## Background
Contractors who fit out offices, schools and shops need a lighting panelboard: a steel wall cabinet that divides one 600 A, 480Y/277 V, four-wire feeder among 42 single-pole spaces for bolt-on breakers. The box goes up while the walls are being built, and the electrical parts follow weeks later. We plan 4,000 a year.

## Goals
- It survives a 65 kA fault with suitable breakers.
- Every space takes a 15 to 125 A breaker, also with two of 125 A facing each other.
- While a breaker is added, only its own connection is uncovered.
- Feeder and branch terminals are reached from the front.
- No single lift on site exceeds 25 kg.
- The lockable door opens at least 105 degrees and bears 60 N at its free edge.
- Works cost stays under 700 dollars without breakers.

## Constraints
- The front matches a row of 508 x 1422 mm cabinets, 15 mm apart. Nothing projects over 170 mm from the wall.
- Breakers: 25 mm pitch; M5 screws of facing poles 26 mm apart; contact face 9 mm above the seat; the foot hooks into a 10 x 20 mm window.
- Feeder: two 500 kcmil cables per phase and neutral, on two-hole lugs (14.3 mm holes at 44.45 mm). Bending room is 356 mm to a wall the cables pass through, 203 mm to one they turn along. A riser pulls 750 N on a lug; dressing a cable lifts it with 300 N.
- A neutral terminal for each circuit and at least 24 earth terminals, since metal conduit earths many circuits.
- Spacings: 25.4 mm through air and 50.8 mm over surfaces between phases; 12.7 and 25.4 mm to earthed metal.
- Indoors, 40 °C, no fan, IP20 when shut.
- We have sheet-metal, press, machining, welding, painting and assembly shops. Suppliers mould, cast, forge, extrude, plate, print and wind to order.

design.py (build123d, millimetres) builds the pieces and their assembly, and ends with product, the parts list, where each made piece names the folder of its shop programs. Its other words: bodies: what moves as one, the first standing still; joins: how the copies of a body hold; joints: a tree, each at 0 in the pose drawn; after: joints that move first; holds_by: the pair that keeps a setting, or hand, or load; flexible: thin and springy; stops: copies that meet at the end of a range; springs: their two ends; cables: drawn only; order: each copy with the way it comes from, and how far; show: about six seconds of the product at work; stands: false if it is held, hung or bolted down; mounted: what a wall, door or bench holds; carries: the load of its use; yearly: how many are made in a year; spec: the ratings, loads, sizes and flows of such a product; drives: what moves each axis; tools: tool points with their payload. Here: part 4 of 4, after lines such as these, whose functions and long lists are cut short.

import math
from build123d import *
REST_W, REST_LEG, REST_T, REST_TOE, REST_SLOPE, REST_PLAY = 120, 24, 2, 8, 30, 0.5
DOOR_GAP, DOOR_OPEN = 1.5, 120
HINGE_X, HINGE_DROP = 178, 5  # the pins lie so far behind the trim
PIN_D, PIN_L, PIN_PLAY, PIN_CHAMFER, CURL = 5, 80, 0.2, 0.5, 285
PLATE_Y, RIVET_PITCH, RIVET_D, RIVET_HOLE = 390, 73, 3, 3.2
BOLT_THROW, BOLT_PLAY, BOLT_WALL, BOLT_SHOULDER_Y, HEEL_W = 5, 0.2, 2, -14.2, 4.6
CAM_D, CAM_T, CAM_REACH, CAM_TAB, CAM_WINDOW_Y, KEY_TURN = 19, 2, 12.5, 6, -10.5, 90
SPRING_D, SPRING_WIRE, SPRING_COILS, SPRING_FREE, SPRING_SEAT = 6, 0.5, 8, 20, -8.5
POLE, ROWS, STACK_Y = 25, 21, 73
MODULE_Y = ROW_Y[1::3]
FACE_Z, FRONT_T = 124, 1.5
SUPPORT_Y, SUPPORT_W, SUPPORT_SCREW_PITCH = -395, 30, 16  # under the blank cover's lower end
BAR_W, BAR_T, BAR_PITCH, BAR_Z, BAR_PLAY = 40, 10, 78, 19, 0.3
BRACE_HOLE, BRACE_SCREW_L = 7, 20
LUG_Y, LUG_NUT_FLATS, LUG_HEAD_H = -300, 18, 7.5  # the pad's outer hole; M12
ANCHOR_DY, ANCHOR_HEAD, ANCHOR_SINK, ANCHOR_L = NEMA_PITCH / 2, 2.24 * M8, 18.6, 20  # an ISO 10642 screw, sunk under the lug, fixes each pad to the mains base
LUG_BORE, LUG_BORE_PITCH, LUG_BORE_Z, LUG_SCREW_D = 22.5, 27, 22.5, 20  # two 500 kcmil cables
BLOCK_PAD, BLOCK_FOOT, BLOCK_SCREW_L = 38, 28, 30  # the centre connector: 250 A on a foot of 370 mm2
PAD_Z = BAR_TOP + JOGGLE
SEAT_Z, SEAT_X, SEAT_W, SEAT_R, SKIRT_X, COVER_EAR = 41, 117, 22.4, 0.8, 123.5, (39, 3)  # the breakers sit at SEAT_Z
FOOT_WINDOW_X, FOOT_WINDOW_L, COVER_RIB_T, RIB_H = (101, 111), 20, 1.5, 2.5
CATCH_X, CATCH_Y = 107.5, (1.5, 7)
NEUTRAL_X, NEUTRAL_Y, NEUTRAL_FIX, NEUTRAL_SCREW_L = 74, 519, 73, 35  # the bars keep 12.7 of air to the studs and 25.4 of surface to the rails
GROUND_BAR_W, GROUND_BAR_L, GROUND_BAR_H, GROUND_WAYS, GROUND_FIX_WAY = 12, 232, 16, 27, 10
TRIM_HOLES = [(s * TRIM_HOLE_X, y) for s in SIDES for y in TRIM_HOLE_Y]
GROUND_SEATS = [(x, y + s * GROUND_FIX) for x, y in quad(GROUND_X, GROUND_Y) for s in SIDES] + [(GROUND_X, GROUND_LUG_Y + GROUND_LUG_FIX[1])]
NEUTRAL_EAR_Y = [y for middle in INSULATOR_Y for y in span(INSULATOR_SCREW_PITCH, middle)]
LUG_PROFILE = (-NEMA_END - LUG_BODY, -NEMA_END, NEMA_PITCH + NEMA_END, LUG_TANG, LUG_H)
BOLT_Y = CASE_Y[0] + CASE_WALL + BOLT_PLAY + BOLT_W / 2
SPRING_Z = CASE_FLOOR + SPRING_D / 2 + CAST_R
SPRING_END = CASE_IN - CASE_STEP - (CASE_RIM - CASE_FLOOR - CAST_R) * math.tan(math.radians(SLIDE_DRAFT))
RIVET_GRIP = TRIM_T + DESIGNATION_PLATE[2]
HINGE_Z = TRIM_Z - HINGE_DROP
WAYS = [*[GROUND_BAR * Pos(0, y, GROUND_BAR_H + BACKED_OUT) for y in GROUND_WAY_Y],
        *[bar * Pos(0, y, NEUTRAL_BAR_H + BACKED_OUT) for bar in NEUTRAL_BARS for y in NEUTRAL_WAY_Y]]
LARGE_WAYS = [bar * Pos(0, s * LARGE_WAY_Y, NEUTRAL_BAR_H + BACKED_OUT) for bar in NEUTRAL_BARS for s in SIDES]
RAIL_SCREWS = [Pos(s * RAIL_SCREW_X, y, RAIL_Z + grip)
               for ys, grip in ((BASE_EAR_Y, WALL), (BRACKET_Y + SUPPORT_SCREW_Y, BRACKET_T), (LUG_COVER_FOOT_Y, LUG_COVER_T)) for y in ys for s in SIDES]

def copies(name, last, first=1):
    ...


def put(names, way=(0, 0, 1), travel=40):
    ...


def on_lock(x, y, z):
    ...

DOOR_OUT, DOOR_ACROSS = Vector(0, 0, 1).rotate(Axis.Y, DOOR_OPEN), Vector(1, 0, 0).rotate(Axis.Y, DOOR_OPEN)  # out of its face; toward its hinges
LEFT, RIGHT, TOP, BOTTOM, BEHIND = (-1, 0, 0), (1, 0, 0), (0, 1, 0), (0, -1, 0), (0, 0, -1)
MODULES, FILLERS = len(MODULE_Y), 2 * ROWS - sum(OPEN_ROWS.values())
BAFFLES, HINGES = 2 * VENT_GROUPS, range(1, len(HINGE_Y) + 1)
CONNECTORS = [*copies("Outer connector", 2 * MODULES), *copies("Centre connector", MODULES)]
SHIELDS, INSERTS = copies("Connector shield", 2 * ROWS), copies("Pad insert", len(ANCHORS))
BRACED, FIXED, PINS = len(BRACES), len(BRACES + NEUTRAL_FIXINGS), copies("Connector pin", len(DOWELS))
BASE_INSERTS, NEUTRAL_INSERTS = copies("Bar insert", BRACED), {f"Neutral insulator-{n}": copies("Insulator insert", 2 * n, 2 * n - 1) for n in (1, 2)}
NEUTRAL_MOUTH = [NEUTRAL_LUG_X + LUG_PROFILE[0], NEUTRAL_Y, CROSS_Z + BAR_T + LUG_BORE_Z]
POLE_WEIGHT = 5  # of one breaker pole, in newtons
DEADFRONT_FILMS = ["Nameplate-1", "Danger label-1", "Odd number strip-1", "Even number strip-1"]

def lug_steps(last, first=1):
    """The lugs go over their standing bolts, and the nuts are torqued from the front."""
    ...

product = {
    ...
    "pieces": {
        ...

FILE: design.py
        "Mains screw": {"bought": "ISO7045 M4x10"},
        "Pad screw": {"bought": f"ISO10642 M8x{ANCHOR_L}"},
        "Cover screw": {"bought": "ISO7045 M4x8", "finish": "blackened steel"},
        "Lug set screw": {"bought": "ISO4026 M20x20", "finish": "zinc steel"},
        "Lug bolt": {"bought": "ISO4017 M12x40"},
        "Pad washer": {"bought": "ISO7089 M12"},
        "Lug nut": {"bought": "ISO4032 M12"},
        "Connector screw": {"bought": "ISO7380 M5x16", "finish": "zinc steel"},
        "Post screw": {"bought": f"ISO4762 M6x{BLOCK_SCREW_L}", "finish": "zinc steel"},
        "Bar screw": {"bought": f"ISO4762 M6x{BRACE_SCREW_L}", "finish": "zinc steel"},
        "Insulator screw": {"bought": "ISO7045 M4x12"},
        "Cross bar screw": {"bought": "ISO7045 M6x25"},
        "Cap screw": {"bought": "TAPPING 4.2x13"},
        "Neutral bar screw": {"bought": f"ISO4762 M6x{NEUTRAL_SCREW_L}", "finish": "zinc steel"},
        "Channel screw": {"bought": "TAPPING 4.2x9.5"},
        "Rivet": {"bought": f"RIVET {RIVET_D}x{RIVET_GRIP:g}"},
    },
    "bodies": {
        "cabinet": ["Box body-1"],
        "door": ["Door-1", *copies("Hinge strap", 3), "Designation plate-1", *copies("Rivet", 2), "Directory card-1", "Pouch rim-1", "Pouch window-1", "Warning label-1",
                 "Rating label-1", "Lock plate-1", "Escutcheon-1", "Cylinder shell-1", "Cylinder nut-1", "Lock case-1", "Lock bracket-1", *copies("Lock screw", 2), "Bolt spring-1"],
        "bolt": ["Latch bolt-1"],
        "plug": ["Cylinder plug-1", "Lock cam-1"],
    },
    "joins": [
        *[[stud, "Box body-1", "weld"] for stud in copies("Weld stud", 4)],  # stud welds, on spots cleaned of zinc
        *[[nut, "Box body-1", "press"] for nut in copies("Clinch nut", len(GROUND_SEATS))],
        *[[nut, "Box body-1", "clamp"] for nut in copies("Spring nut", len(TRIM_HOLES))],
        *[[guard, link, "snap"] for guard, link in zip(2 * copies("Touch guard", MODULES), copies("Outer connector", 2 * MODULES))],
        *[[shield, f"Bus cover-{n * MODULES // len(SHIELDS) + 1}", "snap"] for n, shield in enumerate(SHIELDS)],
        *[["Mains base-1", insert, "overmould"] for insert in INSERTS],
        *[["Bus base-1", insert, "overmould"] for insert in BASE_INSERTS],
        *[[insulator, insert, "overmould"] for insulator, inserts in NEUTRAL_INSERTS.items() for insert in inserts],
        *[[pin, "Phase bar B-1", "press"] for pin in PINS],
        ["Cover stiffener-1", "Branch cover-1", "weld"],  # spot welds
        *[[filler, "Branch cover-1", "snap"] for filler in copies("Filler", FILLERS)],
        *[[film, "Branch cover-1", "glue"] for film in DEADFRONT_FILMS],
        ["Cap label-1", "End cap-1", "glue"],
        *[[piece, "Trim-1", "weld"] for piece in ["Lock jamb-1", "Hinge jamb-1", "Trim rest-1", *copies("Vent baffle", BAFFLES), *copies("Hinge leaf", 3)]],  # spot welds
        ["Lock plate-1", "Door-1", "weld"],  # spot welds
        *[[strap, "Door-1", "weld"] for strap in copies("Hinge strap", 3)],  # three projection welds each; the projections are left off
        *[[f"Hinge pin-{n}", f"Hinge leaf-{n}", "crimp"] for n in HINGES],  # the knuckles are closed once the pin is in
        *[[film, "Door-1", "glue"] for film in ("Pouch rim-1", "Warning label-1", "Rating label-1")],
        ["Pouch window-1", "Pouch rim-1", "weld"],  # heat seal
    ],

    "joints": [  # the key turns only while the bolt is out, and then blocks it
        {"name": "door", "type": "hinge", "on": "cabinet", "moves": "door", "at": [HINGE_X, 0, HINGE_Z], "axis": [0, 1, 0], "range": [-DOOR_OPEN, 0],
         "after": {"latch": BOLT_THROW}, "holds_by": "hand"},  # unlocked, it also latches by itself when pushed shut
        {"name": "latch", "type": "slide", "on": "door", "moves": "bolt", "at": on_lock(0, BOLT_Y, SPRING_Z), "axis": list(DOOR_ACROSS), "range": [0, BOLT_THROW]},
        {"name": "key", "type": "hinge", "on": "door", "moves": "plug", "at": on_lock(0, 0, 0), "axis": list(-DOOR_OUT), "range": [0, KEY_TURN],
         "holds_by": ["Cylinder plug-1", "Cylinder shell-1"]},
    ],
    "stops": [
        *[{"joint": "door", "at": 0, "between": [f"Hinge strap-{n}", "Trim-1"]} for n in HINGES],
        {"joint": "door", "at": -DOOR_OPEN, "between": ["Door-1", "Lock jamb-1"]},
        {"joint": "latch", "at": 0, "between": ["Latch bolt-1", "Lock case-1"]},
        {"joint": "latch", "at": BOLT_THROW, "between": ["Latch bolt-1", "Lock case-1"]},
        {"joint": "key", "at": 0, "between": ["Lock cam-1", "Lock case-1"]},
        {"joint": "key", "at": KEY_TURN, "between": ["Lock cam-1", "Latch bolt-1"]},
    ],
    "springs": [{"copy": "Bolt spring-1", "from": ["door", on_lock(SPRING_END, BOLT_Y, SPRING_Z)], "to": ["bolt", on_lock(SPRING_SEAT, BOLT_Y, SPRING_Z)]}],
    # Nothing is driven, and nothing carries a tool or work.
    "drives": [],
    "tools": [],
    # Supply: one feeder, 480Y/277 V, 60 Hz, 600 A, protected upstream. Phases: main lug, phase bar, connectors, breakers.
    # Neutral: neutral bars, cross bar, main lug. Earth: ground bar, box, ground lug.
    # The serrated retaining nuts bond the rails, screws on masked seats the deadfront and trim, and the three hinges the door.
    # Breakers and all cables are the installer's: the circuits end at the lugs, pads and terminals.
    "cables": [],
    "order": [
        {"put": ["Box body-1"]},
        put(copies("Weld stud", 4), travel=160),
        put(copies("Clinch nut", len(GROUND_SEATS)), BEHIND),
        put("Blank endwall-1", BOTTOM),
        put("Knockout endwall-1", TOP),
        put(copies("Endwall screw", 4), LEFT),
        put(copies("Endwall screw", 8, 5), RIGHT),
        put(["Ground bar-1", "Ground lug-1"], travel=160),
        put([*copies("Ground bar screw", 2), *copies("Ground lug screw", 2)], travel=160),
        put([*copies("Terminal screw", GROUND_WAYS), *copies("Ground set screw", 2)], travel=160),
        put(copies("Elevating nut", 4), travel=160),
        {"group": "interior", "steps": [
            {"put": ["Mains base-1"]},
            put(INSERTS),  # moulded in
            put(["Left rail-1", "Right rail-1"], BEHIND),
            {"group": "tray", "steps": [{"put": ["Bus base-1"]}, put(BASE_INSERTS)]},  # moulded in
            put("@tray", travel=100),
            put([*copies("Mains screw", 6), *copies("Rail screw", 4)], travel=90),  # the tray's four are tightened once the bars have set it in its slots
            put(copies("Lug bolt", 6), travel=90),  # head first into their pockets
            put(copies("Pad washer", 6), travel=90),
            {"group": "middle bar", "steps": [{"put": ["Phase bar B-1"]}, put(PINS)]},
            put("@middle bar", travel=100),
            put(["Phase bar A-1", "Phase bar C-1"], travel=100),
            put(copies("Pad screw", 3), travel=90),
            put(copies("Bar washer", BRACED)),
            put(copies("Bar screw", BRACED)),
            *lug_steps(3),
            put("Phase barrier-1"),
            put(CONNECTORS, travel=50),
            put([*copies("Connector washer", 4 * MODULES), *copies("Post washer", MODULES)]),
            put([*copies("Connector screw", 4 * MODULES), *copies("Post screw", MODULES)], travel=60),
            *[put(cover, travel=50) for cover in copies("Bus cover", MODULES)],
            put(copies("Cover screw", 2 * MODULES)),
            put("End cap-1", travel=50),
            put(copies("Cap screw", 2), travel=60),
            put("Cap label-1"),
            *[step for n, (insulator, inserts) in enumerate(NEUTRAL_INSERTS.items(), 1)
              for step in ({"group": f"bridge {n}", "steps": [{"put": [insulator]}, put(inserts)]}, put(f"@bridge {n}"))],
            put(copies("Insulator screw", 2 * len(NEUTRAL_EAR_Y))),
            put(copies("Neutral bar", 2)),
            put(copies("Bar washer", FIXED, BRACED + 1)),
            put(copies("Neutral bar screw", 4), travel=50),
            put([*copies("Terminal screw", len(WAYS), GROUND_WAYS + 1), *copies("Neutral set screw", len(LARGE_WAYS))]),
            {"group": "neutral", "steps": [{"put": ["Neutral cross bar-1"]}, put(copies("Pad washer", 8, 7), BEHIND), put(copies("Lug bolt", 8, 7), BEHIND, 60), *lug_steps(4, 4)]},
            put("@neutral"),
            put(copies("Cross bar washer", 4)),
            put(copies("Cross bar screw", 4)),
            put([*copies("Deadfront bracket", 4), *copies("Cover support", 2)], travel=90),
            put("Lug cover-1", travel=120),  # the installer takes it off to land the feeder
            put(copies("Rail screw", len(RAIL_SCREWS), 5), travel=110),
        ]},
        put("@interior", travel=160),
        put(copies("Retaining nut", 4), travel=160),
        *[put(SHIELDS[k::4], travel=120) for k in range(4)],  # the installer takes one out for each pole
        put(copies("Touch guard", MODULES), travel=120),
        {"group": "deadfront", "steps": [
            {"put": ["Branch cover-1"]},
            put("Cover stiffener-1", BEHIND),
            put(["End piece-1", "Blank cover-1"], BEHIND),
            put(copies("Deadfront screw", 4)),
            put("Side channel-1", LEFT),
            put("Side channel-2", RIGHT),
            put(copies("Channel screw", 2), LEFT),
            put(copies("Channel screw", 4, 3), RIGHT),
            put(DEADFRONT_FILMS),
            *[put(filler) for filler in copies("Filler", FILLERS)],
        ]},
        put("@deadfront", travel=60),
        put(copies("Deadfront screw", 8, 5)),
        put(copies("Spring nut", 4), RIGHT, 25),
        put(copies("Spring nut", 8, 5), LEFT, 25),
        {"group": "front", "steps": [
            {"put": ["Trim-1"]},
            put("Trim rest-1", BEHIND),
            *[put(copies("Vent baffle", n, n - 1), BEHIND) for n in range(BAFFLES, 0, -2)],
            {"group": "hung door", "steps": [
                {"put": ["Door-1"]},
                put(["Lock plate-1", *copies("Hinge strap", 3)], -DOOR_OUT),
                put(copies("Hinge leaf", 3), BEHIND),
                {"put": copies("Hinge pin", 3), "path": [[0, PIN_L + 5, 0], [0, 0, -40]]},
            ]},
            {"put": ["@hung door"], "path": [[-50, 0, 0], [0, 0, 40]]},
            put(["Lock jamb-1", "Hinge jamb-1"], BEHIND),  # the welded front is then painted
            put(["Escutcheon-1", "Designation plate-1"], DOOR_OUT),
            put(copies("Rivet", 2), DOOR_OUT),
            put(["Cylinder shell-1", "Cylinder plug-1"], DOOR_OUT),
            put("Cylinder nut-1", -DOOR_OUT),
            put("Lock cam-1", -DOOR_OUT),
            {"group": "latch", "steps": [{"put": ["Lock case-1"]}, put("Bolt spring-1", DOOR_OUT), put("Latch bolt-1", DOOR_OUT)]},  # guides and lead-in get lithium grease
            put("@latch", -DOOR_OUT),
            put("Lock bracket-1", -DOOR_OUT),
            put(copies("Lock screw", 2), -DOOR_OUT),
            {"group": "pouch", "steps": [{"put": ["Pouch rim-1"]}, put("Pouch window-1", -DOOR_OUT), put("Directory card-1", DOOR_OUT)]},
            put("@pouch", -DOOR_OUT),
            put(["Warning label-1", "Rating label-1"], -DOOR_OUT),
        ]},
        {"put": ["@front"], "path": [[0, REST_TOE + 1, 0], [0, 0, 60]]},  # let down onto its rest
        put(copies("Trim screw", len(TRIM_HOLES))),  # the door is swung up for the two behind it
    ],
    "show": [
        {"move": {"latch": BOLT_THROW}, "seconds": 0.4},
        {"move": {"door": -DOOR_OPEN}, "seconds": 1.6},
        {"move": {"latch": 0}, "seconds": 0.3},
        {"move": {"key": KEY_TURN}, "seconds": 0.6},
        {"move": {"key": 0}, "seconds": 0.6},
        {"move": {"latch": BOLT_THROW}, "seconds": 0.4},
        {"move": {"door": 0}, "seconds": 1.8},
        {"move": {"latch": 0}, "seconds": 0.3},
    ],
    # With the panel on its wall, the breakers hang by their screws from the connectors, and by their feet from the bus covers.
    "carries": [{"on": CONNECTORS, "newtons": 2 * ROWS * POLE_WEIGHT, "way": list(BOTTOM)}],
    "stands": False,
    "mounted": ["Box body-1"],
    "spec": {
        "volts": 480, "amps": 600, "hz": 60, "watts_lost": 60, "cooling": "AN",
        "ka": 65,  # 143 kA peak: 52 kN a metre on the bars, 7.9 kN on each pad
        "bil_kv": 6,  # an estimate
        "ip": 20,  # with the door shut; in service every space has a breaker or a filler
        "swap": {"pull": [0, 0, 1], "grip": "Left rail-1", "release": "retaining nuts", "live": False, "tools": True},  # the interior, once the front is off
        "grams": 49000,
        "loads": [{"on": "Bus cover-1", "newtons": 6 * POLE_WEIGHT, "way": list(BOTTOM), "at": [CATCH_X, MODULE_Y[0] - FOOT_WINDOW_L / 2, SEAT_Z + 1]},
                  {"on": "Main lug-1", "newtons": 750, "way": list(BOTTOM), "at": [-BAR_PITCH, LUG_Y + LUG_PROFILE[0], PAD_Z + LUG_BORE_Z]},  # two cables in a 15 m riser
                  {"on": "Main lug-2", "newtons": 300, "way": [0, 0, 1], "at": [0, LUG_Y + LUG_PROFILE[0], PAD_Z + LUG_BORE_Z]},  # dressing a cable
                  {"on": "Main lug-4", "newtons": 750, "way": list(BOTTOM), "at": NEUTRAL_MOUTH},  # the same two loads on the neutral
                  {"on": "Main lug-4", "newtons": 300, "way": [0, 0, 1], "at": NEUTRAL_MOUTH},
                  {"on": "Blank cover-1", "newtons": 100, "way": list(BEHIND), "at": [0, SUPPORT_Y, FACE_Z - FRONT_T]}],  # a hand
        "mates": [*[[f"Phase bar {phase}-1", "NEMA pad 2"] for phase in "ABC"], *[[lug, "NEMA lug 2"] for lug in copies("Main lug", 4)],
                  *[[link, "bolt-on breaker"] for link in CONNECTORS[::MODULES]]],
    },
}
